We want to add a small racing quadcopter to the range: the kind a pilot flies through video goggles, round gates in a park or a sports hall. We'd sell about 500 a year through our dealers, built up and wired, and the pilot adds propellers and battery. Club racers keep asking for a small one that also records HD video aboard, because the live picture is too poor to show anyone afterwards.

It's the 136 mm class (motor to motor, diagonally) on 3-inch propellers with M5 hubs. Pilots own 14.8 V packs of 75 g with XT30 plugs. The pack straps on top and may tug with 8 N in hard flying. I want about 4 N of thrust at each rotor, and 355 W in bursts of half a minute. Keep it under 200 g without pack and propellers. With aerials on and propellers off it must fit a case pocket of 180 x 155 x 90 mm. Dealers stock cameras 19 mm wide with M2 threads in their sides, and boards on the 20 x 20 mm M2 pattern, so use those. The camera has to tilt from level to 40 degrees up.

These things crash all day, on grass, concrete and wet ground. Each arm should take a 50 N knock on its end with at least 2.5 times in hand. People will still break frames, so a replacement must be cheap: under €10 for us to make. The whole craft should cost us under €150 in parts and labour, or the dealers' margin kills it. How it's made and who makes it is up to you.

The designer's answer:

**What the brief comes down to**

The craft weighs about 165 g, plus 75 g of pack, so hovering takes 0.240 x 9.81 / 4 = 0.59 N a rotor. Crashes size the frame, not flight. The 8 N on a 75 g pack is 107 m/s², which I apply to everything else aboard. At 14.8 V, 355 W is 24 A.

**1. Where the rotors go**

A square layout is the obvious one. With 136 mm on the diagonal it puts the 76.2 mm discs 10 mm from the centreline, where they would strike anything holding a 19 mm camera. I turn the arms to 37 degrees off the lateral axis. The rotors then stand at (±54.3, ±40.9), and the discs pass 16.2 mm from the centreline. Front and rear discs keep 81.8 - 76.2 = 5.6 mm between them; at 34 degrees they would touch. The fittings on the posts get about 2 mm to the blade tips.

**2. One plate for body and arms**

Separate arms would make a smaller spare, but they need clamped joints and more screws. One routed plate is simpler and has no joint to work loose. The price is that one broken arm means changing the whole plate.

Carbon laminate would be stiffer and stronger, but its sheet costs far more, it conducts under bare solder joints, and it screens radio. Aluminium is about 45% heavier for the same thickness and stays bent. The €10 replacement settles it: woven glass-epoxy, drilled and routed like a circuit board.

An arm is 10 mm wide. A 50 N knock at the guard's tip acts 57 mm from the root: 50 x 57 / (10 x 4² / 6) = 107 MPa. Against 340 MPa along the weave that leaves 3.2 times in hand at 4 mm thickness. A 3 mm plate gives 190 MPa and only 1.8 times, so it fails. Full thrust adds little: 4 x 40 / 26.7 = 6 MPa.

**3. Two board stacks and a 25 mm body**

The rear stack holds speed controller, flight controller and video transmitter. It stands 21.6 mm above the plate, so 20 mm posts are too short and 25 mm leaves 3.4 mm. The recorder on the same screws would add 4 mm and need a taller body. It gets its own stack in front, next to the camera whose signal it records. A third set of 20 x 20 holes between them shares holes with the rear stack.

Six aluminium posts carry a top plate of the same laminate. It carries only the pack and the receiver, so 2 mm is enough, which helps the 200 g limit. The propellers seat 17.4 mm above the lower plate and turn below the top plate's level.

**4. Motors, and what the pack's plug allows**

I buy complete 1407 outrunners of 4000 KV, wound and balanced, with an M5 stud. They give 9.55 / 4000 = 2.4 mN m an ampere, less 0.6 A of losses: 13 mN m at the rated 6 A and 27 at the 12 A peak. A 3-inch propeller should give about 4 N at that peak, so hovering needs about 27 x 0.59 / 4 = 4 mN m. The peak torque puts 27 / (4 x 6) = 1.1 N sideways on each motor screw, which is small.

The XT30 bears 15 A continuously and 30 A for a minute. Four motors at rating take 24 A, which suits the bursts. Four at peak take 48 A, which doesn't. The flight controller reads the current and cuts the throttle back.

**5. Soft fittings where it hits things**

Guards, camera cheeks and aerial holders are moulded in TPU. They stretch over arms and posts, so they need no screws of their own. Printing would avoid tools, but there are 4,000 fittings a year, and printed layers can split when stretched. The guard's tool earns its cost soonest, at 2,000 a year.

The craft stands on its guards. Their floors are 2.2 mm thick, so the 2 mm motor screw heads lie sunk in them.

**6. Camera tilt without a mechanism**

One M2 screw each side is both pivot and clamp. The camera weighs about 5 g; at 107 m/s² and a 9 mm lever, that asks 5 mN m. Two screws clamped at 20 N, with friction of 0.3 at 1.5 mm radius, hold 18 mN m. At 40 degrees the lens rim rises 10.5 mm above the pivot, while the top plate's underside is 10.4 mm above it. A notch in the plate's front edge lets the lens through.

**7. Aerials at the tail**

The receiver's two aerials run in 55 mm nylon tubes, one upright and one aft. Standing on the top plate, the upright one would reach about 93 mm with a 4 mm floor under it, over the 90 mm limit and in the pack's way. Held between the plates' levels behind the body, it ends at 81 mm.

**Making it, for 500 a year**

- Plates: glass-epoxy, drilled and routed, with inside corners of 0.75 mm radius or more. The lower one is cut with its weave at 45 degrees to the craft's length.
- Posts: 6061 bar, turned, knurled and tapped M3 at both ends.
- Fittings: moulded TPU, with 1 degree of draft on guards and holders and 0.4 mm lead-ins on the bores.
- Aerial tubes: nylon tube, sawn to length.
- Speed and flight controllers: our own glass-epoxy boards.
- All boards, bought ones too: brushed with protective lacquer before assembly, with sockets, card slot and solder pads masked; the camera's on its back only.
- Bought: motors, camera, recorder, transmitter, receiver, video antenna, plugs, screws, spacers and grommets, and for the box a strap and a memory card.

**Wiring**

- Three 24 AWG leads run along each arm under a tape wrap to the speed controller's edge.
- 18 AWG battery leads pass through a slot in the antenna holder to the plug.
- An eight-way plugged harness joins speed and flight controllers.
- The camera cable has slack for the whole tilt.
- The receiver's wires have a loop, so the top plate lifts 20 mm before they are unplugged.

**Putting it together**

1. Stretch the guards on and screw the motors down through the plate.
2. Insert the stack screws from below; fit spacers, recorder and speed controller; solder the motor leads and lacquer the joints, the battery leads' too.
3. Lacquer the wires' joints on the flight controller, which the transmitter will cover; add flight controller, harness and transmitter, lacquer the transmitter's joints, and tighten the nylon posts.
4. Screw on the six posts; push on cheeks and holders; fit the camera.
5. Thread the battery leads and fit their plug; fit the video antenna; wrap the arms.
6. Fix the top plate with the receiver under it, plug the receiver in, then fit aerials and tubes.

For service, six M3 screws free the top plate. The motor leads are soldered, so changing a motor needs an iron, and fresh lacquer on the joints.

**Check against the brief**

- 136 mm class, 3-inch propellers, M5 hubs: met.
- 20 x 20 boards, 19 mm camera, XT30: met.
- Under 200 g: met on an estimate of 165 g. The glass-epoxy plates may add a dozen grams; to be weighed.
- 180 x 155 x 90 mm: met, at about 161 x 138 x 81 mm.
- 50 N knock with 2.5 in hand: to be tested. The sum gives 3.2, but with the strength along the weave, and the arms can't all lie along it. With the weave square to the craft they would lie 37 degrees off it and might bear only half, 1.6 times. So the plate is cut with its weave at 45 degrees to the craft's length, which leaves each arm 45 - 37 = 8 degrees off it but wastes more sheet. Those 8 degrees may cost a fifth of the strength before 2.5 is missed. A harder crash can still break an arm.
- 8 N from the pack: met in the top plate. Between the posts it bends by 8 x 70.7 / 4 = 141 N mm, and the windows leave 16.8 mm of width: 141 / (16.8 x 2² / 6) = 13 MPa, against 340 MPa. A 15 mm hook-and-loop strap is packed with the craft, and goes round pack and top plate.
- 4 N at each rotor: to be tested for one motor; missed for all four together beyond a moment, because of the plug. It takes 48 x 14.8 = 710 W, twice the 355 W asked, and heats the battery leads by about 50 K in 3 s, so a larger plug alone wouldn't help: is a moment enough?
- 355 W for half a minute: met at the plug, 24 A against 30 A, and in the leads: even uncooled they warm by 50 x (24 / 48)² x 30 / 3 = 125 K, or about 160 K as hot copper resists more, and silicone insulation stands 200 °C. The speed controller's temperature is to be tested in flight. It relies on the propellers' wash: in still air a steady 2.6 W would in time warm it by about 2.6 / (10 W/m²K x 0.002 m²) = 130 K, past the 125 °C that such parts usually stand, so it mustn't run loaded for minutes on the bench without a fan. The speed controller's processors must read their own temperature and cut the motors' power back from 100 °C, which isn't in the model yet. It leaves 25 K for hotter spots but may force an early landing. That limit is to be tested too.
- HD video aboard: met, by the recorder. Its memory card is packed with the craft.
- Wet ground: to be tested. Frame and fittings don't mind water, but the boards are open to splashes. So they all get a protective lacquer, with sockets, card slot and solder pads masked, and the joints are coated once the leads are on. Sockets and slot stay open to water.
- Tilt of 0 to 40 degrees: met. TPU relaxes, so the screws may need retightening.
- Replacement under €10 and craft under €150: not costed. Served by the one-piece glass-epoxy plate, bought motors and screwless fittings. Both need suppliers' prices and a timed assembly before the moulds are ordered.
- Other weak spots: the stack screws' heads clear flat ground by only 0.2 mm, so stones can strike them, and the guards' floors must become thicker to make that rarer. The fittings' grip on the posts is to be tested; if they slip, their bores must be tighter.

design.py (build123d, millimetres) builds the pieces and their assembly, and ends with product, the parts list, where each made piece names the folder of its shop programs. Its other words: bodies: what moves as one, the first standing still; joins: how the copies of a body hold; joints: a tree, each at 0 in the pose drawn; holds_by: the pair that keeps a setting, or hand, or load; cables: drawn only; order: each copy with the way it comes from, and how far; show: about six seconds of the product at work; in_place: wound, tied or threaded where it sits; carries: the load of its use; yearly: how many are made in a year; spec: the ratings, loads, sizes and flows of such a product; drives: what moves each axis; tools: tool points with their payload; balances: it walks, flies, swims or balances. Part 1 of 2:

FILE: design.py
"""A mm, 3-inch FPV racing quadcopter without propellers and battery: x to its right, y forward, z up."""
import math

from build123d import *

# An arm sees 6 MPa at full thrust and 110 MPa under a knock of 50 N on its tip; it bears 155 N.
WHEELBASE, ARM_ANGLE, ARM_W = 136, 37, 10
REACH = WHEELBASE / 2
ARM_ANGLES = (ARM_ANGLE, 180 - ARM_ANGLE, 180 + ARM_ANGLE, -ARM_ANGLE)
BOTTOM_T, TOP_T = 4, 2
M2_HEAD_D, M2_HEAD_H = 3.8, 2  # ISO 4762
GUARD_FLOOR = M2_HEAD_H + 0.2  # the craft stands on its guards; the motor screws' heads lie sunk in them
BELLY = GUARD_FLOOR
POST_D, POST_L, POST_THREAD, POST_DRILLED = 4.8, 25, 6, 8.5
DECK = BELLY + BOTTOM_T
ROOF = DECK + POST_L
FRONT_POST, MID_POST, REAR_POST = (11.4, 48.5), (12.2, 28), (10.6, -42.7)  # 3-inch blades pass their sleeves by 2
POSTS = [(side * x, y) for x, y in (FRONT_POST, MID_POST, REAR_POST) for side in (1, -1)]
M2_HOLE, M3_HOLE = 2.2, 3.2
MOTOR_PCD = 12  # four M2, the 13xx to 16xx motor pattern
CLIP_RELIEF = 5.5  # under the motor's shaft end
MOTOR_HOLES = [(MOTOR_PCD / 2 * math.cos(a), MOTOR_PCD / 2 * math.sin(a)) for a in map(math.radians, (45, 135, 225, 315))]
STACK_PITCH, FRONT_STACK, REAR_STACK = 20, 10.5, -19.5  # the 20 x 20 board pattern
MID_STACK = REAR_STACK + STACK_PITCH  # shares its rear holes with the rear stack
STACK_HOLES = [(x * STACK_PITCH / 2, y * STACK_PITCH / 2) for x in (1, -1) for y in (1, -1)]
SPARE_HOLE = (13.7, -21.3)
CROTCH_R, WINDOW_R, SLOT_R = 19, 1, 0.75

# Outlines are belts round circles (x, y, r), anticlockwise; a negative r is a hollow curve.
LOBE = MOTOR_HOLES[0][0]
PAD_HALF = [(-12, -ARM_W / 2 - 6, -6), (-LOBE, -LOBE, 3.6), (0, -10.8, -4), (LOBE, -LOBE, 3.6), (18.2, -15.1, -14)]
PAD_TIP = (14.2, 0, 1.4)
BOTTOM_TAIL = [(0, -16.3, 30), (5.5, -52, -6), (*REAR_POST, 3.8)]
BOTTOM_NOSE = [(*MID_POST, 3.3), (33.7, 38, -20), (*FRONT_POST, 3.9), (6, 57.3, -6), (0, 21.7, 30)]
REAR_ROOT, FRONT_ROOT = (34, 6), (28.3, 3)  # along the arm, and the fillet's radius
TOP_HALF = [(0, -44.5, -5), (*REAR_POST, 3.6), (23.2, -36, -10), (21.2, -30, -8), (12.3, SPARE_HOLE[1], 4), (23.7, -12, -10),
            (33.7, 15, -20), (10.5, 27, 5), (33.7, 37.5, -20), (*FRONT_POST, 3.6), (3, 43.3, -5)]
# Windows by their corners' centres: on the centreline (half width, y of the base, y of the apex), and in pairs.
TOP_ARROWS = [(5, -15.7, -25.8), (3.2, -9.3, -5.2), (3.2, 8.3, 3.8), (2.9, 14.3, 18.3)]
TOP_PAIRS = [[(6.8, -4.2), (6.8, 3.2), (3.5, -0.5)], [(7, 15.9), (7, 22.7), (5.3, 20.3)], [(8.2, -36), (8.2, -25.7), (6.7, -28.3), (6.7, -36)]]
STRAP_SLOT = (24.3, 29.3, 2.7)
TIE_SLOT_X, TIE_SLOT_YS, TIE_SLOT_L = 2.3, (-31.3, -37), 1.7
BOTTOM_ARROWS = [(3.3, 46, 41), (3.3, 29, 34)]
BOTTOM_PAIRS = [[(6.2, 32.5), (6.2, 42.5), (2.6, 37.5)]]
TAIL_SLOT = (3.3, -42.5)
STACK_WINDOW, STACK_WINDOW_R = 5, 2  # lightening under each stack

DRAFT, MOUTH, SOFT_EDGE = 1, 0.4, 0.5  # MOUTH: the lead-in of sleeves and sockets
GUARD_WALL, GUARD_PLAY, GUARD_MOUTH, GUARD_RISE, GUARD_LIP, GUARD_EDGE = 2.1, 0.05, -10, 1.2, 0.8, 0.8
GUARD_HOOK, HOOK_SLOPE, BASE_PLAY = 0.5, 25, 0.2  # the rim hooks over the arm's edge, and stays clear of the motor
HEAD_GRIP = M2_HEAD_D - 0.2  # the floor grips the screws' heads, which bear on the arm itself
HEAD_POCKET = M2_HEAD_D + 0.4
SLEEVE_BORE = POST_D - 0.1  # stretches 6% over the knurl's crests of 5; a cheek pushes on with about 25 N, the antenna holder with 50
BOOM_BORE = POST_D - 0.2  # the aerial holder's one short ring grips harder, and the knurl keeps it from turning
CHEEK_H, CHEEK_T, CHEEK_RING_D, CHEEK_RING_H = 23, 3.4, 6.8, 4
CHEEK_BACK, CHEEK_WAIST, CHEEK_OPENING = 13.5, 13, 6.7
HOLDER_Z, SLEEVE_R, SLEEVE_H = DECK + 14.4, 3.6, 8.5
HOLDER_HALF = [(0, -23.9, 2.5), (10.6, -6.3, 3.2), (REAR_POST[0], 0, SLEEVE_R), (10.6, -6.3, 3.2), (4.3, -9.5, -3.5), (0, -20.9, -1.3)]
HOLDER_SIDE = [(5, 0), (5, SLEEVE_H), (-3.2, SLEEVE_H), (-5, 10.2), (-27, 16.2), (-27, 12), (-21, 8.3), (-9, 3.9), (-4.6, 0)]
MAST_AT, MAST_SEAT, MAST_GRIP = (-10.6, -6), 4.2, 5.5
LEAD_D, RED_AT, BLACK_AT = 2.3, (10, -8.7), (11.2, -6.3)
TIE_AT, TIE_HOLE, TIE_LEAN, TIE_W, TIE_T = (-19.2, 11.7), 2.4, 45, 1.8, 0.7
BOOM_Z, BOOM_YAW, BOOM_RING_H, BOOM_W, BOOM_H, BOOM_STEP, BOOM_L = DECK + 3.4, 6, 4.5, 6.6, 9.2, 7, 16
BOOM_AXIS, BOOM_SEAT, BOOM_ROUND = 6, 9.5, 2.5
TUBE_D, TUBE_BORE, TUBE_L = 3, 1.8, 55
TUBE_SEAT, AERIAL_HOLE = TUBE_D - 0.1, 2  # a tube pulls out with about 25 N
TIP_D, TIP_L, TIP_WALL = 4.5, 15, 0.8

# Motor, a bought 1407 outrunner that comes wound, shimmed and balanced; heights from its mounting face
MOTOR_D, BASE_H, FOOT_H, NOTCH_H, BASE_RIM = 18, 4.1, 2.6, 2.9, 1
NOTCH = [(5.9, 0, 1.7), (10, -2.3, 1.7), (10, 2.3, 1.7)]
BEARING_D, BEARING_W, SHAFT_D = 5, 2.5, 2  # MR52ZZ
BEARING_SEAT, JOURNAL_D = BEARING_D - 0.005, SHAFT_D - 0.008  # only the outer rings are pressed; the shaft slides through the inner ones
SPIGOT_D, SPIGOT_TOP, SPIGOT_BORE, SHOULDER_D = 6.6, 12.2, 4, 8  # the base's tube
STATOR_D, STATOR_Z, STATOR_BORE, TEETH = 14, 4.5, SPIGOT_D + 0.05, 9
LAMINATION_T, LAMINATIONS = 0.2, 35
STATOR_H = LAMINATION_T * LAMINATIONS
YOKE_D, TOOTH_W, SHOE_AT, SLOT_MOUTH, SLOT_CORNER = 8.4, 1.5, 6.2, 1, 0.2
COIL_FROM, COIL_TO, COIL_IN, COIL_OUT = 4.3, 6.1, 0.65, 1  # along the tooth, and its build at both ends
TAIL_AT, TAIL_W = 7.2, 4.2  # where the leads are joined on
AIR_GAP, MAGNET_T, MAGNET_ARC, POLES = 0.2, 1, 26, 12
RING_Z, RING_H = 4.4, 8.7
RING_BORE = STATOR_D + 2 * (AIR_GAP + MAGNET_T)
CAP_Z = RING_Z + RING_H
CAP_RIM, CAP_H, CAP_HUB_D, CAP_SPIGOT = 0.8, 4.3, 8, CAP_Z - STATOR_Z - STATOR_H
CAP_DOME = [(8.7, CAP_RIM), (8.7, 2.7), (7.9, 3.4), (4.4, CAP_H)]
CAP_ROOM_D, CAP_ROOM_H, CAP_ROOM_R, CAP_BOSS_D = 14.8, 1.9, 1, 5
SPOKE_W, SPOKE_SPLAY, SPOKE_PAIRS, VENT_R = 1.3, 20, (60, 180, 300), 0.8
STUD_D, STUD_PITCH, STUD_L, STUD_THREAD, STUD_CHAMFER, STUD_CENTRE = 5, 0.8, 12, 7.5, 0.5, 1.2  # M5 propeller shaft, for hubs of 5 to 7
SHIM_D, SHIM_T = 3, 0.25
CAP_BOSS = CAP_Z - SPIGOT_TOP - SHIM_T
SHAFT_Z, SHAFT_L, SHAFT_HEAD_D, SHAFT_HEAD_L = -1.6, 20.3, SHAFT_D + 0.02, 6  # the head is pressed to the floor of the cap's bore
GROOVE_D, GROOVE_W, CLIP_T = 1.5, 0.45, 0.4  # DIN 6799 size 1.5
END_FLOAT = 0.1  # set by the choice of shim
GROOVE_AT = -SHIM_T - END_FLOAT - CLIP_T - SHAFT_Z
PRESS, GLUE_LINE, LEAD_IN = 0.04, 0.02, 0.2

# Camera, 19 mm micro size
CAMERA_W, CAMERA_BACK, CAMERA_FRONT, CAMERA_NECK, LENS_D, LENS_FACE = 19, 6, 2.5, 4.5, 13.4, 9
GLASS_D, GLASS_H, GLASS_SUNK, LOCK_RING_H = 10.4, 1.6, 0.5, 1.2
PIVOT_Y, PIVOT_H, TILT = 39, 14.6, 27
PIVOT = (0, PIVOT_Y, DECK + PIVOT_H)

# Boards
SPACER_D, SHORT_SPACER, LONG_SPACER, NUT_POST, FLANGE = 4.5, 3, 5, 5, 1  # the lowest parts clear the plate by 1.2
ESC_W, ESC_L, ESC_T, ESC_TAB_W, ESC_TAB_L, BOARD_R = 32, 28, 1.6, 16.4, 6, 2
FC_W, FC_T, GROMMET_HOLE = 27, 1, 3
RECORDER_W, RECORDER_T = 29, 1
ESC_Z = DECK + SHORT_SPACER
FC_Z = ESC_Z + ESC_T + LONG_SPACER + FLANGE
VTX_Z = FC_Z + FC_T + FLANGE + SHORT_SPACER
PHASE_X, PHASE_PITCH, PHASE_HOLE = 14.5, 2.9, 1.3
PHASE_YS = [(k - 2.5) * PHASE_PITCH for k in range(6)]
BATTERY_PAD, BATTERY_HOLE = (5.7, -17.4), 2.35
BULK_AT, BULK_D, BULK_H, BULK_PITCH, BULK_HOLE = (0, -17.2), 6.3, 8, 2.5, 0.8  # 220 uF across the supply
SOCKET_D, SOCKET_H, SIDE_SOCKETS = 4.3, 2.9, (3.9, -3.9)  # JST SH, 1.0 mm pitch
USB_W, USB_D, USB_H = 7.5, 5, 2.5  # USB micro-B
WIRE_PAD_X, WIRE_PITCH = 12.2, 1.5
VTX_PADS, RECORDER_PADS = [(WIRE_PAD_X, -k * WIRE_PITCH) for k in (1, 2, 3, 4)], [(WIRE_PAD_X, k * WIRE_PITCH) for k in (4, 3, 2)]
RECEIVER_PADS = [(k * WIRE_PITCH, -WIRE_PAD_X) for k in (2, 3, 4)]
RECEIVER_W, RECEIVER_L, RECEIVER_T, RECEIVER_Y, TAPE_T = 11, 14, 0.8, -32, 1
PLUG_IN, PLUG_OUT, SOCKET_WALL = 3, 1.5, 0.5  # a JST SH plug's length in and out of its socket
CAMERA_SOCKET, CAMERA_SOCKET_H, CAMERA_PLUG_H = (0, 12), 0.8, 1.8  # on the recorder
JOINT_D, JOINT_H = 2.4, 1.4  # the solder on a motor pad

# Leads and antennas
MOTOR_WIRE, WIRE_GAP, SIGNAL_WIRE, COAX_D, LEAD_SECTIONS = 1.4, 1.45, 0.6, 1.2, 40
LEAD_RISE, SOLDER_D = 1.2, 3  # a battery lead's axis over its pad, and the joint
WRAP_FROM, WRAP_L, WRAP_T, SHRINK_FROM, SHRINK_L = 34, 14, 0.25, 52, 6.5
COAX_SOCKET, COAX_FOOT, COAX_RING_D, COAX_RING_H, COAX_AXIS, COAX_CRIMP = (0, -11, FC_T), 0.35, 2, 1.25, 1.2, 3.2  # U.FL
PLUG_W, PLUG_T, PLUG_H, PIN_PITCH = 10.2, 5.2, 11, 5  # XT30
GRIP_W, GRIP_H, GRIP_Z, GRIP_DEPTH, KEYWAY_W = 6.5, 1.8, 1.9, 0.3, 1.6
BOOT_D, BOOT_L = 2.9, 8  # heat-shrink over each lead's joint with its pin
PLUG = Location((9.6, -55.8, DECK + 47.8), (18, -7, -15))
HEAD_D, HEAD_H, NECK_D, NECK_H = 15.5, 12.5, 5, 3.5
LID_H, SEAM, FERRULE_D, FERRULE_H = 2, 0.3, 3, 1
HEAD = Location((3.2, -83.4, DECK + 49.3), (47, 4, 0))

UP = (Align.CENTER, Align.CENTER, Align.MIN)
DOWN = (Align.CENTER, Align.CENTER, Align.MAX)
ARMS = [Rot(Z=angle) for angle in ARM_ANGLES]
MOTORS = [arm * Pos(REACH, 0, DECK) for arm in ARMS]
MOTOR_CENTRES = [(motor.position.X, motor.position.Y) for motor in MOTORS]
HOLDER = Pos(0, REAR_POST[1], HOLDER_Z)
BOOM = Location((-REAR_POST[0], REAR_POST[1], BOOM_Z), (0, 0, BOOM_YAW))
MAST_FOOT, BOOM_FOOT = Pos(*MAST_AT, MAST_SEAT), Location((0, -BOOM_SEAT, BOOM_AXIS), (90, 0, 0))
BOOM_MOUTH = BOOM_FOOT * Pos(Z=BOOM_L - BOOM_SEAT)
TUBES = [HOLDER * MAST_FOOT, BOOM * BOOM_FOOT]
CAMERA = Location(PIVOT, (TILT - 90, 0, 0))
ESC, FC, VTX = (Pos(0, REAR_STACK, z) for z in (ESC_Z, FC_Z, VTX_Z))
COAX_PLUG = VTX * Pos(*COAX_SOCKET) * Pos(Z=COAX_FOOT)
RECORDER = Pos(0, FRONT_STACK, ESC_Z)
RECEIVER = Location((0, RECEIVER_Y, ROOF - TAPE_T), (0, 180, 0))
RECEIVER_SOCKET = RECEIVER * Location((-2.9, -RECEIVER_L / 2, RECEIVER_T), (0, 0, 180))  # faces aft, in the top plate's tail notch
RECORDER_SOCKET = RECORDER * Location((5.2, -0.5, RECORDER_T), (0, 0, 180))
CAMERA_PLUG = RECORDER * Pos(*CAMERA_SOCKET, RECORDER_T)
PHASE_PADS = [ESC * Pos(side * PHASE_X, y, ESC_T) for side in (1, -1) for y in PHASE_YS]


def at(place, *point):
    """A point of a placed piece, in the product's frame."""
    return [round(v, 3) for v in (place * Pos(*point)).position]


def over_deck(*points):
    return [(x, y, DECK + z) for x, y, z in points]


def belt(circles, grow=0):
    """The face inside a belt laid anticlockwise round circles (x, y, r), grown by so much."""
    normals = [math.atan2(y1 - y0, x1 - x0) - math.acos((r0 - r1) / math.hypot(x1 - x0, y1 - y0))
               for (x0, y0, r0), (x1, y1, r1) in zip(circles, circles[1:] + circles[:1])]
    arcs = []
    for (x, y, r), on, off in zip(circles, normals[-1:] + normals, normals):
        sweep = (off - on) % math.tau if r > 0 else -((on - off) % math.tau)
        arcs.append([(x + (r + grow) * math.cos(on + sweep * t), y + (r + grow) * math.sin(on + sweep * t)) for t in (0, 0.5, 1)])
    return Face(Wire([edge for arc, after in zip(arcs, arcs[1:] + arcs[:1])
                      for edge in (Edge.make_three_point_arc(*arc), Edge.make_line(arc[2], after[0]))]))


def mirrored(circles):
    return [(-x, y, r) for x, y, r in reversed(circles)]


def both_sides(half):
    return half + [circle for circle in mirrored(half) if circle[0]]


def on_arm(angle, circles, start=0):
    return [(*at(Rot(Z=angle), start + u, v)[:2], r) for u, v, r in circles]


def motor_pad():
    return PAD_HALF + [PAD_TIP] + [(u, -v, r) for u, v, r in reversed(PAD_HALF)]


def bottom_outline():
    crotch = ((ARM_W / 2 + CROTCH_R) / math.sin(math.radians(ARM_ANGLE)), 0, -CROTCH_R)
    rear_root = on_arm(-ARM_ANGLE, [(REAR_ROOT[0], -ARM_W / 2 - REAR_ROOT[1], -REAR_ROOT[1])])
    front_root = on_arm(ARM_ANGLE, [(FRONT_ROOT[0], ARM_W / 2 + FRONT_ROOT[1], -FRONT_ROOT[1])])
    return both_sides(BOTTOM_TAIL + rear_root + on_arm(-ARM_ANGLE, motor_pad(), REACH) + [crotch]
                      + on_arm(ARM_ANGLE, motor_pad(), REACH) + front_root + BOTTOM_NOSE)


def windows(arrows, pairs):
    middle = [[(x, y, WINDOW_R) for x, y in ([(-w, base), (w, base), (0, apex)] if apex > base else [(w, base), (-w, base), (0, apex)])]
              for w, base, apex in arrows]
    right = [[(x, y, WINDOW_R) for x, y in corners] for corners in pairs]
    return middle + right + [mirrored(window) for window in right]


def top_windows():
    ties = [[(side * TIE_SLOT_X, y + end * TIE_SLOT_L / 2, SLOT_R) for end in (1, -1)] for side in (1, -1) for y in TIE_SLOT_YS]
    return windows(TOP_ARROWS, TOP_PAIRS) + [[(0, y, STRAP_SLOT[2]) for y in STRAP_SLOT[:2]]] + ties


def bottom_windows():
    ties = [[(side * TAIL_SLOT[0], TAIL_SLOT[1] + end * TIE_SLOT_L / 2, SLOT_R) for end in (1, -1)] for side in (1, -1)]
    squares = [[(u * STACK_WINDOW / 2, y + v * STACK_WINDOW / 2, STACK_WINDOW_R) for u, v in ((1, 1), (-1, 1), (-1, -1), (1, -1))]
               for y in (FRONT_STACK + STACK_WINDOW, REAR_STACK)]
    return windows(BOTTOM_ARROWS, BOTTOM_PAIRS) + ties + squares


def bottom_m2_holes():
    stacks = sorted({(x, y + centre) for centre in (FRONT_STACK, MID_STACK, REAR_STACK) for x, y in STACK_HOLES})
    return stacks + [tuple(at(motor, *hole)[:2]) for motor in MOTORS for hole in MOTOR_HOLES]


def section(points):
    """A half section (r, z) for a revolve about z."""
    return Face(Wire.make_polygon([(r, 0, z) for r, z in points]))


def drafted(circles, height, grow=0, z=0, draft=DRAFT):
    """The two faces of a loft that rises from z and draws in by the draft."""
    return [belt(circles, grow - rise * math.tan(math.radians(draft))).moved(Pos(Z=z + rise)) for rise in (0, height)]


def mouth(bore):
    """The lead-in of a bore that starts at z = 0 and runs along +z."""
    return Solid.make_cone(bore / 2 + MOUTH, bore / 2, MOUTH)


# ---- Frame

def make_bottom_plate():
    with BuildPart() as plate:
        extrude(belt(bottom_outline()), BOTTOM_T)
        extrude([belt(window) for window in bottom_windows()], BOTTOM_T, mode=Mode.SUBTRACT)
        with Locations(*POSTS):
            Hole(M3_HOLE / 2)
        with Locations(*bottom_m2_holes()):
            Hole(M2_HOLE / 2)
        with Locations(*MOTOR_CENTRES):
            Hole(CLIP_RELIEF / 2)
    return plate.part


def make_top_plate():
    with BuildPart() as plate:
        extrude(belt(both_sides(TOP_HALF)), TOP_T)
        extrude([belt(window) for window in top_windows()], TOP_T, mode=Mode.SUBTRACT)
        with Locations(*POSTS):
            Hole(M3_HOLE / 2)
        with Locations(SPARE_HOLE, (-SPARE_HOLE[0], SPARE_HOLE[1])):
            Hole(M2_HOLE / 2)
    return plate.part


def make_standoff():
    """Knurled outside, M3 in both ends."""
    with BuildPart() as post:
        Cylinder(POST_D / 2, POST_L, align=UP)
        chamfer(post.edges().filter_by(GeomType.CIRCLE), LEAD_IN)
        for end in (Plane.XY.offset(POST_L), Plane.XY.reverse()):
            with Locations(end):
                CounterBoreHole(2.5 / 2, 3 / 2, POST_THREAD, POST_DRILLED)
    return post.part


def make_motor_guard():
    """Stretches over the arm's end and hooks over its edge; its rim rises toward the tip."""
    arm_top, outline = GUARD_FLOOR + BOTTOM_T, motor_pad() + [(-20, 0, ARM_W / 2)]
    height = arm_top + GUARD_LIP
    mouth_top = (GUARD_MOUTH + height * math.tan(math.radians(DRAFT)), height)
    with BuildPart() as guard:
        loft(drafted(outline, 2 * height, GUARD_PLAY + GUARD_WALL), ruled=True)
        with BuildSketch(Plane.XZ):
            with BuildLine():
                Polyline(mouth_top, (GUARD_MOUTH, 0), (20, 0), (20, height + GUARD_RISE))
                TangentArc((0, height), (20, height + GUARD_RISE), tangent=(1, 0))
                Line((0, height), mouth_top)
            make_face()
        extrude(amount=MOTOR_D, both=True, mode=Mode.INTERSECT)
        rims = guard.edges().filter_by(lambda edge: edge.center().X > GUARD_MOUTH + 0.2 and edge.bounding_box().size.Z < 2
                                       and (abs(edge.center().Y) > 0.1 or edge.center().X > PAD_TIP[0]))
        fillet(rims.filter_by_position(Axis.Z, 1, 2 * height), GUARD_EDGE)
        chamfer(guard.edges().group_by(Axis.Z)[0].filter_by_position(Axis.X, GUARD_MOUTH + 0.1, 20), GUARD_EDGE)
        loft(drafted(outline, BOTTOM_T, GUARD_PLAY, GUARD_FLOOR, -DRAFT), ruled=True, mode=Mode.SUBTRACT)
        loft(drafted(outline, GUARD_LIP + GUARD_RISE, -GUARD_HOOK, arm_top, -HOOK_SLOPE), ruled=True, mode=Mode.SUBTRACT)
        with Locations((0, 0, arm_top)):
            Cylinder(MOTOR_D / 2 + BASE_PLAY, height, align=UP, mode=Mode.SUBTRACT)
        Hole(CLIP_RELIEF / 2)
        with Locations(*MOTOR_HOLES):
            Hole(HEAD_GRIP / 2)
            add(mouth(HEAD_GRIP), mode=Mode.SUBTRACT)
    return guard.part


def cheek(side):
    """A C-shaped web between two rings on the standoff's axis."""
    inner, top_r = CAMERA_W / 2 - FRONT_POST[0], CHEEK_H - CHEEK_WAIST
    with BuildPart() as part:
        with BuildSketch(Plane.YZ.offset(inner)):
            with BuildLine():
                top = Polyline((0, CHEEK_H - CHEEK_RING_H), (0, CHEEK_H), (top_r - CHEEK_BACK, CHEEK_H))
                back = RadiusArc(top @ 1, (-CHEEK_BACK, CHEEK_WAIST), -top_r)
                belly = RadiusArc(back @ 1, (CHEEK_WAIST - CHEEK_BACK, 0), -CHEEK_WAIST)
                foot = Polyline(belly @ 1, (0, 0), (0, CHEEK_RING_H))
                opening = TangentArc(top @ 0, (-CHEEK_OPENING, CHEEK_H - CHEEK_RING_H - CHEEK_OPENING), tangent=(-1, 0))
                TangentArc(opening @ 1, foot @ 1, tangent=(0, -1))
            make_face()
        extrude(amount=CHEEK_T)
        with Locations((0, 0, CHEEK_RING_H)):
            Box(CHEEK_RING_D, POST_D + 0.6, CHEEK_H - 2 * CHEEK_RING_H, align=UP, mode=Mode.SUBTRACT)
        with Locations((0, 0, 0), (0, 0, CHEEK_H - CHEEK_RING_H)):
            Cylinder(CHEEK_RING_D / 2, CHEEK_RING_H, align=UP)
        Hole(SLEEVE_BORE / 2)
        add(mouth(SLEEVE_BORE), mode=Mode.SUBTRACT)
        with Locations(Plane.YZ.offset(inner + CHEEK_T)):
            with Locations((PIVOT_Y - FRONT_POST[1], PIVOT_H)):
                CounterBoreHole(M2_HOLE / 2, HEAD_POCKET / 2, M2_HEAD_H)
        if side < 0:
            mirror(about=Plane.YZ, mode=Mode.REPLACE)
    return part.part


def make_right_cheek():
    return cheek(1)


def make_left_cheek():
    return cheek(-1)


def holder_side():
    with BuildSketch() as side:
        Polygon(*HOLDER_SIDE, align=None)
        fillet(side.vertices().filter_by(lambda v: v.X < 0), 2)
    return side.sketch


def make_antenna_holder():
    """Two sleeves and a rising V: aerial socket on the left, battery lead slot on the right, tie holes at the tip."""
    with BuildPart() as holder:
        loft(drafted(HOLDER_HALF + mirrored(HOLDER_HALF[1:-1]), 2 * SLEEVE_H, 0.1), ruled=True)
        extrude(Plane.YZ * holder_side(), 2 * REAR_POST[0], both=True, mode=Mode.INTERSECT)
        with Locations((REAR_POST[0], 0), (-REAR_POST[0], 0)):
            Hole(SLEEVE_BORE / 2)
            add(mouth(SLEEVE_BORE), mode=Mode.SUBTRACT)
        with Locations(MAST_FOOT):
            Cylinder(TUBE_SEAT / 2, MAST_GRIP, align=UP, mode=Mode.SUBTRACT)
            Hole(AERIAL_HOLE / 2)
        with Locations(MAST_FOOT * Pos(Z=MAST_GRIP)):
            Cone(TUBE_SEAT / 2, TUBE_SEAT / 2 + 2 * MOUTH, 4 * MOUTH, align=UP, mode=Mode.SUBTRACT)
        loft(drafted([(*RED_AT, LEAD_D / 2), (*BLACK_AT, LEAD_D / 2)], 2 * SLEEVE_H, 0.2, draft=-DRAFT), ruled=True, mode=Mode.SUBTRACT)
        with Locations(Plane.YZ):
            with Locations(TIE_AT):
                Hole(TIE_HOLE / 2)
    return holder.part


def make_aerial_holder():
    """A ring on the left rear standoff, with a socket that points aft."""
    with BuildPart() as holder:
        with BuildSketch():
            with Locations((0, -BOOM_STEP)):
                Rectangle(BOOM_W, BOOM_L - BOOM_STEP, align=(Align.CENTER, Align.MAX))
        extrude(amount=BOOM_H, taper=DRAFT)
        fillet(holder.edges().group_by(Axis.Z)[-1].filter_by(Axis.Y), BOOM_ROUND)
        chamfer(holder.faces().sort_by(Axis.Y)[0].edges().filter_by_position(Axis.Z, 1, BOOM_H), SOFT_EDGE)
        with BuildSketch():
            Rectangle(BOOM_W, BOOM_STEP + 1, align=(Align.CENTER, Align.MAX))
            Circle(SLEEVE_R)
        extrude(amount=BOOM_RING_H, taper=DRAFT)
        Hole(BOOM_BORE / 2)
        add(mouth(BOOM_BORE), mode=Mode.SUBTRACT)
        with Locations(BOOM_MOUTH):
            CounterBoreHole(AERIAL_HOLE / 2, TUBE_SEAT / 2, BOOM_L - BOOM_SEAT, BOOM_L - BOOM_STEP)
        with Locations(BOOM_MOUTH * Rot(X=180)):
            add(mouth(TUBE_SEAT), mode=Mode.SUBTRACT)
    return holder.part


def make_aerial_tube():
    with BuildPart() as tube:
        Cylinder(TUBE_D / 2, TUBE_L, align=UP)
        Hole(TUBE_BORE / 2)
    return tube.part


# ---- Motor, the parts of one bought unit

def make_motor_base():
    """Four feet under a rim, and the tube that carries stator and bearings."""
    r, tube, seat, c = MOTOR_D / 2, SPIGOT_D / 2, BEARING_SEAT / 2, LEAD_IN
    with BuildPart() as base:
        revolve(section([(seat + c, 0), (r - c, 0), (r, c), (r, BASE_H), (r - BASE_RIM, BASE_H), (r - BASE_RIM, FOOT_H), (SHOULDER_D / 2, FOOT_H),
                         (SHOULDER_D / 2, STATOR_Z), (tube, STATOR_Z), (tube, SPIGOT_TOP - c), (tube - c, SPIGOT_TOP), (seat + c, SPIGOT_TOP),
                         (seat, SPIGOT_TOP - c), (seat, SPIGOT_TOP - BEARING_W), (SPIGOT_BORE / 2, SPIGOT_TOP - BEARING_W),
                         (SPIGOT_BORE / 2, BEARING_W), (seat, BEARING_W), (seat, c)]), Axis.Z)
        extrude([belt(NOTCH).rotate(Axis.Z, angle) for angle in range(0, 360, 90)], NOTCH_H, mode=Mode.SUBTRACT)
        with Locations(*MOTOR_HOLES):
            Cylinder(2 / 2, FOOT_H, align=UP, mode=Mode.SUBTRACT)
    return base.part


def stator_slot():
    """The room between two teeth, about +x, with its mouth running out past the stator's rim."""
    half = 180 / TEETH
    root = math.sqrt(YOKE_D ** 2 - TOOTH_W ** 2) / 2
    flank = [at(Rot(Z=-half), u, TOOTH_W / 2)[:2] for u in (root, SHOE_AT)]
    lip = (SHOE_AT - SLOT_MOUTH / 2 * math.sin(math.radians(half))) / math.cos(math.radians(half))
    side = [*flank, (lip, -SLOT_MOUTH / 2), (STATOR_D / 2 + 0.5, -SLOT_MOUTH / 2)]
    return [*map(tuple, side), *[(x, -y) for x, y in reversed(side)]]


def make_stator_core():
    """The interlocked laminations and their epoxy coat are one body"""
    with BuildPart() as core:
        with BuildSketch():
            Circle(STATOR_D / 2)
            Circle(STATOR_BORE / 2, mode=Mode.SUBTRACT)
            with BuildSketch(mode=Mode.PRIVATE) as slot:
                Polygon(*stator_slot(), align=None)
                fillet(slot.vertices(), SLOT_CORNER)
            with PolarLocations(0, TEETH):
                add(slot.sketch, mode=Mode.SUBTRACT)
        extrude(amount=STATOR_H)
    return core.part


def make_winding():
    """Nine coils of nine turns in delta, their links, and the tail to the three leads; z = 0 is the stack's underside."""
    # The turns and the tail's sleeve are one body
    with BuildPart() as coil:
        for along, build in ((COIL_FROM, COIL_IN), (COIL_TO, COIL_OUT)):
            with BuildSketch(Plane.YZ.offset(along)):
                RectangleRounded(TOOTH_W + 2 * build, STATOR_H + 2 * build, 1.5 * build)
        loft()
        Box(STATOR_D, TOOTH_W + 0.04, STATOR_H + 0.04, mode=Mode.SUBTRACT)
    with BuildPart() as winding:
        with Locations((0, 0, STATOR_H / 2)):
            with PolarLocations(0, TEETH, 180 / TEETH):
                add(coil.part)
        with BuildSketch(Plane.XY.offset(-0.3)):
            Circle(COIL_FROM + 1)
            Circle(COIL_FROM + 0.3, mode=Mode.SUBTRACT)
        extrude(amount=-0.7)
        with Locations((-TAIL_AT, 0, -0.5)):
            Box(1.4, TAIL_W - 1, STATOR_Z - 0.8, align=(Align.MIN, Align.CENTER, Align.MAX))
    return winding.part


def cap_vents():
    """The six openings between the three V pairs of spokes."""
    with BuildSketch() as vents:
        Circle(MOTOR_D / 2 + 1)
        Circle(CAP_HUB_D / 2, mode=Mode.SUBTRACT)
        for angle in (pair + side * SPOKE_SPLAY for pair in SPOKE_PAIRS for side in (1, -1)):
            with PolarLocations(MOTOR_D / 2, 1, angle):
                Rectangle(MOTOR_D, SPOKE_W, mode=Mode.SUBTRACT)
        fillet(vents.vertices(), VENT_R)
    return vents.sketch


def make_bell_cap():
    """Spoked cap and M5 propeller stud in one piece; z = 0 sits on the rotor ring, which is bonded on the spigot."""
    r, spigot, top, c = MOTOR_D / 2, RING_BORE / 2 - GLUE_LINE, CAP_H + STUD_L, LEAD_IN / 2
    seat_end = SHAFT_Z + SHAFT_L - CAP_Z
    with BuildPart() as cap:
        revolve(section([(0, seat_end), (SHAFT_D / 2, seat_end), (SHAFT_D / 2, -CAP_BOSS), (CAP_BOSS_D / 2, -CAP_BOSS),
                         (CAP_BOSS_D / 2, CAP_ROOM_H), (CAP_ROOM_D / 2, CAP_ROOM_H), (CAP_ROOM_D / 2, -CAP_SPIGOT), (spigot - c, -CAP_SPIGOT),
                         (spigot, c - CAP_SPIGOT), (spigot, 0), (r, 0), (r, CAP_RIM), *CAP_DOME, (STUD_D / 2, CAP_H), (STUD_D / 2, top - STUD_CHAMFER),
                         (STUD_D / 2 - STUD_CHAMFER, top), (STUD_CENTRE / 2, top), (0, top - STUD_CENTRE / 2)]), Axis.Z)
        fillet(cap.edges().filter_by(GeomType.CIRCLE).filter_by_position(Axis.Z, CAP_ROOM_H - 0.01, CAP_ROOM_H + 0.01), CAP_ROOM_R)
        extrude(cap_vents().moved(Pos(Z=CAP_RIM)), CAP_H, mode=Mode.SUBTRACT)
    return cap.part


def make_rotor_ring():
    with BuildPart() as ring:
        Cylinder(MOTOR_D / 2, RING_H, align=UP)
        Hole(RING_BORE / 2)
        chamfer(ring.edges().filter_by(GeomType.CIRCLE).group_by(Axis.Z)[-1].sort_by(SortBy.RADIUS)[0], LEAD_IN / 2)
    return ring.part


def make_motor_shaft():
    with BuildPart() as shaft:
        Cylinder(JOURNAL_D / 2, SHAFT_L, align=UP)
        with Locations((0, 0, SHAFT_L)):
            Cylinder(SHAFT_HEAD_D / 2, SHAFT_HEAD_L, align=DOWN)
        rims = shaft.edges().filter_by(GeomType.CIRCLE).sort_by(Axis.Z)
        chamfer([rims[0], rims[-1]], LEAD_IN)
        with BuildSketch(Plane.XY.offset(GROOVE_AT)):
            Circle(SHAFT_D)
            Circle(GROOVE_D / 2, mode=Mode.SUBTRACT)
        extrude(amount=GROOVE_W, mode=Mode.SUBTRACT)
    return shaft.part


def make_magnet():
    back = RING_BORE / 2 - GLUE_LINE
    with BuildPart() as magnet:
        revolve(section([(back - MAGNET_T, 0), (back, 0), (back, STATOR_H), (back - MAGNET_T, STATOR_H)]), Axis.Z, MAGNET_ARC)
    return magnet.part


def ring(outside, bore, height):
    with BuildPart() as part:
        Cylinder(outside / 2, height, align=UP)
        Hole(bore / 2)
    return part.part


def make_bearing_outer_ring():
    return ring(BEARING_D, 3.3, BEARING_W)


def make_bearing_inner_ring():
    return ring(3.2, SHAFT_D, BEARING_W)


def make_shim_washer():
    return ring(SHIM_D, SHAFT_D + 0.05, SHIM_T)


def make_e_clip():
    with BuildPart() as clip:
        add(ring(4, GROOVE_D, CLIP_T))
        Box(4, 1.28, 1, align=(Align.MIN, Align.CENTER, Align.MIN), mode=Mode.SUBTRACT)
    return clip.part


# ---- Boards

def esc_outline():
    x, y, tab, r = ESC_W / 2 - BOARD_R, ESC_L / 2 - BOARD_R, ESC_TAB_W / 2, BOARD_R
    return both_sides([(tab - r, -y - ESC_TAB_L, r), (tab + 1, -ESC_L / 2 - 1, -1), (x, -y, r), (x, y, r)])


def square_outline(width):
    return both_sides([(width / 2 - BOARD_R, end * (width / 2 - BOARD_R), BOARD_R) for end in (-1, 1)])


def make_speed_controller():
    with BuildPart() as board:
        extrude(belt(esc_outline()), ESC_T)
        with Locations(*STACK_HOLES):
            Hole(M2_HOLE / 2)
        with Locations(*[(side * PHASE_X, y) for side in (1, -1) for y in PHASE_YS]):
            Hole(PHASE_HOLE / 2)
        with Locations(*[(side * BATTERY_PAD[0], BATTERY_PAD[1]) for side in (1, -1)]):
            Hole(BATTERY_HOLE / 2)
        with Locations(*[(side * BULK_PITCH / 2, BULK_AT[1]) for side in (1, -1)]):
            Hole(BULK_HOLE / 2)
    return board.part


def square_board(width, thickness, hole):
    with BuildPart() as board:
        extrude(belt(square_outline(width)), thickness)
        with Locations(*STACK_HOLES):
            Hole(hole / 2)
    return board.part


def make_flight_controller():
    return square_board(FC_W, FC_T, GROMMET_HOLE)


def make_transmitter_board():
    with BuildPart() as board:
        add(square_board(FC_W, FC_T, M2_HOLE))
        with Locations((0, 0, 0)):
            with GridLocations(7, 7, 2, 2):
                Box(4, 4, 0.9, align=DOWN)
        with Locations((9, 0, FC_T)):
            with GridLocations(0, 2, 1, 7):
                Box(1.6, 0.8, 0.7, align=UP)
    return board.part


def make_recorder_board():
    with BuildPart() as board:
        add(square_board(RECORDER_W, RECORDER_T, M2_HOLE))
        Box(13, 13, 1, align=DOWN)
        with Locations((3.3, 7, RECORDER_T)):
            Box(5, 5, 1, align=UP)
    return board.part


def make_receiver_board():
    with BuildPart() as board:
        Box(RECEIVER_W, RECEIVER_L, RECEIVER_T, align=UP)
        with Locations((-2, 3.5, RECEIVER_T), (2.7, -1, RECEIVER_T)):
            Box(4, 4, 0.9, align=UP)
    return board.part


def block(width, length, height, corner=0.2):
    with BuildPart() as part:
        with BuildSketch():
            RectangleRounded(width, length, corner)
        extrude(amount=height)
    return part.part


def make_receiver_tape():
    return block(RECEIVER_W, RECEIVER_L - 2, TAPE_T)


def make_transmitter_shield():
    return block(12, 13, 1.8, 0.6)


def make_coax_socket():
    """U.FL receptacle."""
    with BuildPart() as part:
        Box(2.6, 2.6, COAX_FOOT, align=UP)
        Cylinder(COAX_RING_D / 2, COAX_RING_H, align=UP)
    return part.part


def make_coax_plug():
    """U.FL plug; its crimp points to -y."""
    with BuildPart() as plug:
        Cylinder(2.8 / 2, 2, align=UP)
        with Locations((0, 0, COAX_AXIS)):
            Box(1.6, COAX_CRIMP, 1.4, align=(Align.CENTER, Align.MAX, Align.CENTER))
        Cylinder((COAX_RING_D - PRESS) / 2, COAX_RING_H - COAX_FOOT, align=UP, mode=Mode.SUBTRACT)
    return plug.part


def make_chip_capacitor():
    return block(2, 1.2, 1.1)


def make_card_slot():
    with BuildPart() as slot:
        add(block(13, 13, 1.8, 0.4))
        with Locations((-6.5, 0, 0.4)):
            Box(22, 11.4, 1, align=UP, mode=Mode.SUBTRACT)
        with Locations((-13, 0, 0.4)):
            Cylinder(8.5, 2, align=UP, mode=Mode.SUBTRACT)
        with Locations((-6.5, 0)):
            with GridLocations(0, 1.1, 1, 9):  # the gaps between its eight contacts
                Box(4, 0.5, 0.4, align=UP, mode=Mode.SUBTRACT)
    return slot.part


def socket(ways):
    """Side entry; the mouth lies at y = 0 and faces +y. Its ways lie off its middle, which keys the plug"""
    with BuildPart() as part:
        Box(ways + 2, SOCKET_D, SOCKET_H, align=(Align.CENTER, Align.MAX, Align.MIN))
        with Locations((0, 0, SOCKET_WALL)):
            Box(ways + 0.8, PLUG_IN, SOCKET_H - 2 * SOCKET_WALL, align=(Align.CENTER, Align.MAX, Align.MIN), mode=Mode.SUBTRACT)
    return part.part


def plug(ways):
    with BuildPart() as part:
        with Locations((0, 0, SOCKET_WALL)):
            Box(ways + 0.8 + PRESS, PLUG_IN, SOCKET_H - 2 * SOCKET_WALL, align=(Align.CENTER, Align.MAX, Align.MIN))
            Box(ways + 2, PLUG_OUT, SOCKET_H - 2 * SOCKET_WALL, align=(Align.CENTER, Align.MIN, Align.MIN))
    return part.part


def make_harness_socket():
    return socket(8)


def make_side_socket():
    return socket(4)


def make_module_socket():
    return socket(6)


def make_receiver_socket():
    return socket(3)


def make_recorder_socket():
    return socket(3)


def make_harness_plug():
    return plug(8)


def make_lead_plug():
    return plug(3)


def make_camera_socket():
    return block(7, 2, CAMERA_SOCKET_H)


def make_camera_plug():
    """Pressed down over its socket."""
    with BuildPart() as part:
        add(block(8, 3, CAMERA_PLUG_H))
        add(block(7 - PRESS, 2 - PRESS, CAMERA_SOCKET_H), mode=Mode.SUBTRACT)
    return part.part


def make_lead_end():
    """A motor lead's tinned end in its pad, under a dome of solder."""
    with BuildPart() as joint:
        Cylinder(JOINT_D / 2, JOINT_H, align=UP)
        fillet(joint.edges().sort_by(Axis.Z)[-1], 1)
        Cylinder(PHASE_HOLE / 2 - 0.05, ESC_T, align=DOWN)
    return joint.part


def make_usb_socket():
    with BuildPart() as usb:
        with BuildSketch(Plane.XZ) as mouth:
            Polygon((-USB_W / 2, USB_H), (-USB_W / 2, 1), (1 - USB_W / 2, 0), (USB_W / 2 - 1, 0), (USB_W / 2, 1), (USB_W / 2, USB_H), align=None)
            fillet(mouth.vertices(), 0.5)
        extrude(amount=USB_D)
        with BuildSketch(Plane.XZ):
            offset(mouth.sketch_local, -0.3)
            with Locations((0, 1.6)):
                Rectangle(5, 0.6, mode=Mode.SUBTRACT)
        extrude(amount=3.5, mode=Mode.SUBTRACT)
    return usb.part


def make_bulk_capacitor():
    with BuildPart() as capacitor:
        Cylinder(BULK_D / 2, BULK_H, align=UP)
        fillet(capacitor.edges().sort_by(Axis.Z)[-1], 0.5)
        with GridLocations(BULK_PITCH, 0, 2, 1):
            Cylinder(0.3, ESC_T + 0.5, align=DOWN)
    return capacitor.part


def make_short_spacer():
    return ring(SPACER_D, M2_HOLE, SHORT_SPACER)


def make_long_spacer():
    return ring(SPACER_D, M2_HOLE, LONG_SPACER)


def make_nut_post():
    with BuildPart() as post:
        with BuildSketch():
            RegularPolygon(4 / 2, 6, major_radius=False)
            Circle(2 / 2, mode=Mode.SUBTRACT)
        extrude(amount=NUT_POST)
    return post.part


def make_grommet():
    """Damps the flight controller"""
    with BuildPart() as grommet:
        Cylinder(GROMMET_HOLE / 2, FC_T, align=UP)
        with Locations((0, 0, -FLANGE), (0, 0, FC_T)):
            Cylinder(SPACER_D / 2, FLANGE, align=UP)
        Hole(2.05 / 2)
    return grommet.part


# ---- Camera: z along the lens, the origin on the pivot

def make_camera_case():
    with BuildPart() as case:
        with BuildSketch(Plane.XY.offset(CAMERA_FRONT)) as front:
            RectangleRounded(CAMERA_W, CAMERA_W, 2)
        with BuildSketch(Plane.XY.offset(CAMERA_NECK)):
            RectangleRounded(14.4, 14.4, 6)
        loft()
        extrude(front.sketch, -CAMERA_FRONT - CAMERA_BACK)
        with Locations((0, 0, -CAMERA_BACK)):
            Box(16, 16, 2, align=UP, mode=Mode.SUBTRACT)
        Hole(12 / 2)  # M12 lens mount
        for side in (1, -1):
            with Locations(Plane.YZ.offset(side * CAMERA_W / 2)):
                Cylinder(2 / 2, 6.4, mode=Mode.SUBTRACT)
    return case.part


def make_camera_lens():
    with BuildPart() as lens:
        revolve(section([(0, -2), (6, -2), (6, CAMERA_NECK), (LENS_D / 2, CAMERA_NECK), (LENS_D / 2, LENS_FACE - 0.6), (LENS_D / 2 - 0.6, LENS_FACE),
                         (GLASS_D / 2 + 0.4, LENS_FACE), (GLASS_D / 2 + 0.1, LENS_FACE - GLASS_SUNK), (0, LENS_FACE - GLASS_SUNK)]), Axis.Z)
        with Locations((0, 0, CAMERA_NECK + LOCK_RING_H)):  # the gap between the lock ring and the lens's head
            add(ring(LENS_D + 1, 12, 2 * SEAM), mode=Mode.SUBTRACT)
    return lens.part


def make_camera_glass():
    with BuildPart() as glass:
        with BuildSketch(Plane.XZ):
            with BuildLine():
                Polyline((0, GLASS_H), (0, 0), (GLASS_D / 2, 0))
                TangentArc((0, GLASS_H), (GLASS_D / 2, 0), tangent=(1, 0))
            make_face()
        revolve(axis=Axis.Z)
    return glass.part


def make_sensor_board():
    with BuildPart() as board:
        Box(15.8, 15.8, 1, align=DOWN)
        Box(6, 5, 0.8, align=UP)
        with Locations((0, -3, -1)):
            Box(9, 3, 1, align=DOWN)
    return board.part


# ---- Antennas and leads

def make_tube_cap():
    with BuildPart() as cap:
        Cylinder(TIP_D / 2, TIP_L, align=UP)
        fillet(cap.edges().sort_by(Axis.Z)[-1], 2)
        chamfer(cap.edges().sort_by(Axis.Z)[0], 0.4)
        Cylinder((TUBE_D - 0.09) / 2, TIP_L - TIP_WALL, align=UP, mode=Mode.SUBTRACT)
    return cap.part


def make_antenna_head():
    with BuildPart() as head:
        Cylinder(HEAD_D / 2, HEAD_H, align=UP)
        fillet(head.edges().filter_by(GeomType.CIRCLE), 1)
        Cylinder(NECK_D / 2, NECK_H, align=DOWN)
        chamfer(head.edges().sort_by(Axis.Z)[0], 0.6)
        with Locations((0, 0, LID_H)):  # the seam between cap and lid
            add(ring(HEAD_D + 1, HEAD_D - 2 * SEAM, SEAM), mode=Mode.SUBTRACT)
    return head.part


def make_antenna_ferrule():
    with BuildPart() as ferrule:
        Cylinder(FERRULE_D / 2, FERRULE_H, align=DOWN)
        chamfer(ferrule.edges().sort_by(Axis.Z)[0], 0.4)
    return ferrule.part


def lead(diameter, points, start, end):
    """A round lead through points, which leaves along start and arrives along end; its origin is the first point."""
    way, across = Edge.make_spline([Vector(point) - Vector(points[0]) for point in points], [start, end], scale=False), Vector(1, 0, 0)
    with BuildPart() as part:
        for k in range(LEAD_SECTIONS + 1):
            heading = way % (k / LEAD_SECTIONS)
            across = (across - heading * across.dot(heading)).normalized()
            with BuildSketch(Plane(way @ (k / LEAD_SECTIONS), across, heading)):
                Circle(diameter / 2)
        loft()
    return part.part


def battery_lead_way(side, below, slot, enters):
    """Aft from its pad, up through the holder's slot, into the heat-shrink on its pin."""
    return [at(ESC, side * BATTERY_PAD[0], BATTERY_PAD[1], ESC_T + LEAD_RISE), *over_deck(*below),
            *[at(HOLDER, *slot, z) for z in (enters, 10)], at(PLUG, 0, side * PIN_PITCH / 2, 1 - BOOT_L)]


RED_WAY = battery_lead_way(-1, [(-1.5, -46.4, 6.4), (7.6, -51.2, 12.4)], RED_AT, 5)
BLACK_WAY = battery_lead_way(1, [(7.4, -44.8, 7.2), (10.2, -48.4, 11.1)], BLACK_AT, 3)
COAX_WAY = [at(COAX_PLUG, 0, -COAX_CRIMP, COAX_AXIS),
            *over_deck((0, -45, 18), (0, -57.5, 20.6), (0, -63, 26), (0, -64.1, 29), (0.5, -68, 36.3), (1.6, -75.4, 42.8)), at(HEAD, 0, 0, -NECK_H - FERRULE_H)]


def battery_lead(way):
    """Its bare end is bent down through the pad; core, solder and heat-shrink are one body"""
    with BuildPart() as part:
        with Locations((0, 0, -LEAD_RISE)):
            Cylinder(SOLDER_D / 2, SOLDER_D, align=UP)
            fillet(part.edges().sort_by(Axis.Z)[-1], 0.5)
            Cylinder(LEAD_D / 2, ESC_T, align=DOWN)
        add(lead(LEAD_D, way, (0, -1, 0), Plane(PLUG).z_dir))
        with Locations(Location(Vector(way[-1]) - Vector(way[0]), PLUG.orientation) * Pos(Z=-1)):
            Cylinder(BOOT_D / 2, BOOT_L, align=UP)
    return part.part


def make_red_lead():
    return battery_lead(RED_WAY)


def make_black_lead():
    return battery_lead(BLACK_WAY)


def make_antenna_coax():
    return lead(COAX_D, COAX_WAY, (0, -1, 0), Plane(HEAD).z_dir)


def make_battery_plug():
    with BuildPart() as plug:
        with BuildSketch() as outline:
            Rectangle(PLUG_T, PLUG_W)
            fillet(outline.vertices().group_by(Axis.Y)[-1], 2.2)
            fillet(outline.vertices().group_by(Axis.Y)[0], 0.5)
        extrude(amount=PLUG_H)
        with BuildSketch(Plane.XY.offset(PLUG_H)):
            offset(outline.sketch, -0.6, kind=Kind.INTERSECTION)
        extrude(amount=-6.5, mode=Mode.SUBTRACT)
        with Locations((PLUG_T / 2, 0, GRIP_Z), (-PLUG_T / 2, 0, GRIP_Z)):  # finger grips
            Box(2 * GRIP_DEPTH, GRIP_W, GRIP_H, mode=Mode.SUBTRACT)
        with Locations((0, -PLUG_W / 2, 0)):  # the groove in its square side
            Box(KEYWAY_W, 2 * GRIP_DEPTH, PLUG_H, align=UP, mode=Mode.SUBTRACT)
        with GridLocations(0, PIN_PITCH, 1, 2):
            Hole((2.4 - PRESS) / 2)
    return plug.part


def make_plug_pin():
    with BuildPart() as pin:
        Cylinder(2 / 2, PLUG_H - 1, align=UP)
        fillet(pin.edges().sort_by(Axis.Z)[-1], 0.8)
        Cylinder(2.4 / 2, 4.5, align=UP)
    return pin.part


def make_cable_tie():
    """Through both tie holes, in front of the coax, and closed under the holder's tip."""
    loop = both_sides([(3.7, -3.6, 0.8), (5.4, -1.1, 0.8)])
    with BuildPart() as tie:
        extrude(belt(loop, TIE_T), TIE_W / 2, both=True)
        with Locations((0.5, -4.4)):
            Box(3.4, 3, 3.2, align=(Align.CENTER, Align.MAX, Align.CENTER))
        extrude(belt(loop), TIE_W, both=True, mode=Mode.SUBTRACT)
    return tie.part


def make_arm_wrap():
    """Tape round the arm and its three leads; z = 0 is the arm's top."""
    w, leads, top = ARM_W / 2, 1.5 * WIRE_GAP + 0.2, MOTOR_WIRE + 0.15
    with BuildPart() as wrap:
        with BuildSketch(Plane.YZ):
            inside = Polygon((-w, -BOTTOM_T), (w, -BOTTOM_T), (w, 0), (leads, top), (-leads, top), (-w, 0), align=None)
            offset(amount=WRAP_T)
            add(inside, mode=Mode.SUBTRACT)
        extrude(amount=WRAP_L)
    return wrap.part


def make_lead_sleeve():
    with BuildPart() as sleeve:
        with BuildSketch(Plane.YZ):
            SlotCenterToCenter(2 * WIRE_GAP, MOTOR_WIRE + 2 * WRAP_T + 0.1)
            SlotCenterToCenter(2 * WIRE_GAP, MOTOR_WIRE + 0.1, mode=Mode.SUBTRACT)
        extrude(amount=SHRINK_L)
    return sleeve.part

# ---- Screws

def shank_and_socket(head, d, length, height, key):
    with BuildPart() as screw:
        add(head)
        Cylinder(d / 2, length, align=DOWN)
        chamfer(screw.edges().sort_by(Axis.Z)[0], 0.12 * d)
        with BuildSketch(Plane.XY.offset(height)):
            RegularPolygon(key / 2, 6, major_radius=False)
        extrude(amount=-0.55 * height, mode=Mode.SUBTRACT)
    return screw.part


def button_screw(length):
    """ISO 7380 M3."""
    with BuildPart() as head:
        with BuildSketch(Plane.XZ):
            with BuildLine():
                Polyline((1.3, 1.65), (0, 1.65), (0, 0), (2.85, 0), (2.85, 0.25))
                RadiusArc((2.85, 0.25), (1.3, 1.65), -3)
            make_face()
        revolve(axis=Axis.Z)
    return shank_and_socket(head.part, 3, length, 1.65, 2)


def cap_screw(length):
    """ISO 4762 M2."""
    with BuildPart() as head:
        Cylinder(M2_HEAD_D / 2, M2_HEAD_H, align=UP)
        chamfer(head.edges().sort_by(Axis.Z)[-1], 0.15)
    return shank_and_socket(head.part, 2, length, M2_HEAD_H, 1.5)


def make_top_screw():
    return button_screw(6)


def make_bottom_screw():
    return button_screw(8)


def make_motor_screw():
    return cap_screw(6)


def make_rear_stack_screw():
    return cap_screw(25)


def make_front_stack_screw():
    return cap_screw(12)


def make_camera_screw():
    return cap_screw(4)


if __name__ == "__main__":
    flip = Rot(X=180)
    standoff, guard, tube, tube_cap = make_standoff(), make_motor_guard(), make_aerial_tube(), make_tube_cap()
    base, core, winding, bell_cap, rotor_ring = make_motor_base(), make_stator_core(), make_winding(), make_bell_cap(), make_rotor_ring()
    shaft, magnet, outer_ring, inner_ring = make_motor_shaft(), make_magnet(), make_bearing_outer_ring(), make_bearing_inner_ring()
    shim, clip, wrap, sleeve, pin = make_shim_washer(), make_e_clip(), make_arm_wrap(), make_lead_sleeve(), make_plug_pin()
    short_spacer, long_spacer, nut_post, grommet = make_short_spacer(), make_long_spacer(), make_nut_post(), make_grommet()
    harness_socket, harness_plug, side_socket, module_socket = make_harness_socket(), make_harness_plug(), make_side_socket(), make_module_socket()
    top_screw, bottom_screw, motor_screw, camera_screw = make_top_screw(), make_bottom_screw(), make_motor_screw(), make_camera_screw()
    rear_screw, front_screw, chip_capacitor = make_rear_stack_screw(), make_front_stack_screw(), make_chip_capacitor()
    lead_plug, lead_end = make_lead_plug(), make_lead_end()
    rear_holes, front_holes = ([Pos(x, y + centre) for x, y in STACK_HOLES] for centre in (REAR_STACK, FRONT_STACK))
    bearing_seats = [motor * Pos(Z=z) for motor in MOTORS for z in (0, SPIGOT_TOP - BEARING_W)]
    harness_ends = [ESC * Pos(0, ESC_L / 2, ESC_T), FC * Pos(0, FC_W / 2, FC_T)]
    assembly = Compound(children=[
        Pos(Z=BELLY) * make_bottom_plate(),  # Bottom plate-1
        Pos(Z=ROOF) * make_top_plate(),  # Top plate-1
        *[Pos(x, y, DECK) * standoff for x, y in POSTS],  # Standoff
        *[Pos(x, y, ROOF + TOP_T) * top_screw for x, y in POSTS],  # Top screw
        *[Pos(x, y, BELLY) * flip * bottom_screw for x, y in POSTS],  # Bottom screw
        *[motor * Pos(Z=-BOTTOM_T - GUARD_FLOOR) * guard for motor in MOTORS],  # Motor guard
        *[motor * Pos(*hole, -BOTTOM_T) * flip * motor_screw for motor in MOTORS for hole in MOTOR_HOLES],  # Motor screw
        *[motor * base for motor in MOTORS],  # Motor base
        *[motor * Pos(Z=STATOR_Z) * core for motor in MOTORS],  # Stator core
        *[motor * Pos(Z=STATOR_Z) * winding for motor in MOTORS],  # Winding
        *[seat * outer_ring for seat in bearing_seats],  # Bearing outer ring
        *[seat * inner_ring for seat in bearing_seats],  # Bearing inner ring
        *[motor * Pos(Z=z) * shim for motor in MOTORS for z in (-SHIM_T, SPIGOT_TOP)],  # Shim washer
        *[motor * Pos(Z=SHAFT_Z + GROOVE_AT) * clip for motor in MOTORS],  # E-clip
        *[motor * Pos(Z=SHAFT_Z) * shaft for motor in MOTORS],  # Motor shaft
        *[motor * Pos(Z=CAP_Z) * bell_cap for motor in MOTORS],  # Bell cap
        *[motor * Pos(Z=RING_Z) * rotor_ring for motor in MOTORS],  # Rotor ring
        *[motor * Location((0, 0, STATOR_Z), (0, 0, k * 360 / POLES)) * magnet for motor in MOTORS for k in range(POLES)],  # Magnet
        *[arm * Pos(WRAP_FROM, 0, DECK) * wrap for arm in ARMS],  # Arm wrap
        *[arm * Pos(SHRINK_FROM, 0, DECK + 1) * sleeve for arm in ARMS],  # Lead sleeve
        *[hole * Pos(Z=BELLY) * flip * rear_screw for hole in rear_holes],  # Rear stack screw
        *[hole * Pos(Z=BELLY) * flip * front_screw for hole in front_holes],  # Front stack screw
        *[hole * Pos(Z=DECK) * short_spacer for hole in rear_holes + front_holes],  # Short spacer
        *[hole * Pos(Z=ESC_Z + ESC_T) * long_spacer for hole in rear_holes],  # Long spacer
        *[hole * Pos(Z=FC_Z) * grommet for hole in rear_holes],  # Grommet
        *[hole * Pos(Z=VTX_Z - SHORT_SPACER) * short_spacer for hole in rear_holes],  # Short spacer
        *[hole * Pos(Z=VTX_Z + FC_T) * nut_post for hole in rear_holes],  # Nut post
        *[hole * Pos(Z=ESC_Z + RECORDER_T) * nut_post for hole in front_holes],  # Nut post
        ESC * make_speed_controller(),  # Speed controller-1
        ESC * Pos(*BULK_AT, ESC_T) * make_bulk_capacitor(),  # Bulk capacitor-1
        *[pad * lead_end for pad in PHASE_PADS],  # Lead end
        FC * make_flight_controller(),  # Flight controller-1
        *[end * harness_socket for end in harness_ends],  # Harness socket
        *[end * harness_plug for end in harness_ends],  # Harness plug
        *[FC * Location((-FC_W / 2, y, 0), (180, 0, 90)) * side_socket for y in SIDE_SOCKETS],  # Side socket
        FC * Location((FC_W / 2, 0, 0), (180, 0, -90)) * make_usb_socket(),  # USB socket-1
        VTX * make_transmitter_board(),  # Transmitter board-1
        VTX * Pos(0, 0, FC_T) * make_transmitter_shield(),  # Transmitter shield-1
        VTX * Pos(*COAX_SOCKET) * make_coax_socket(),  # Coax socket-1
        *[VTX * Rot(Z=angle) * Pos(0, FC_W / 2, FC_T) * module_socket for angle in (0, 90)],  # Module socket
        RECORDER * make_recorder_board(),  # Recorder board-1
        RECORDER * Pos(-6, 0, RECORDER_T) * make_card_slot(),  # Card slot-1
        *[RECORDER * Pos(x, y, RECORDER_T) * chip_capacitor for x, y in ((12, 5), (12, 2.5), (12, 0), (12, -2.5), (-1, 8.5), (-4.5, 8.5))],  # Chip capacitor
        RECORDER_SOCKET * make_recorder_socket(),  # Recorder socket-1
        CAMERA_PLUG * make_camera_socket(),  # Camera socket-1
        CAMERA_PLUG * make_camera_plug(),  # Camera plug-1
        RECEIVER * make_receiver_board(),  # Receiver board-1
        RECEIVER_SOCKET * make_receiver_socket(),  # Receiver socket-1
        *[place * lead_plug for place in (RECORDER_SOCKET, RECEIVER_SOCKET)],  # Lead plug
        RECEIVER * Pos(Z=-TAPE_T) * make_receiver_tape(),  # Receiver tape-1
        Pos(*FRONT_POST, DECK) * make_right_cheek(),  # Right cheek-1
        Pos(-FRONT_POST[0], FRONT_POST[1], DECK) * make_left_cheek(),  # Left cheek-1
        CAMERA * make_camera_case(),  # Camera case-1
        CAMERA * make_camera_lens(),  # Camera lens-1
        CAMERA * Pos(Z=LENS_FACE - GLASS_SUNK) * make_camera_glass(),  # Camera glass-1
        CAMERA * Pos(Z=2 - CAMERA_BACK) * make_sensor_board(),  # Sensor board-1
        *[CAMERA * Location((side * (CAMERA_W / 2 + CHEEK_T - M2_HEAD_H), 0, 0), (0, side * 90, 0)) * camera_screw for side in (1, -1)],  # Camera screw
        HOLDER * make_antenna_holder(),  # Antenna holder-1
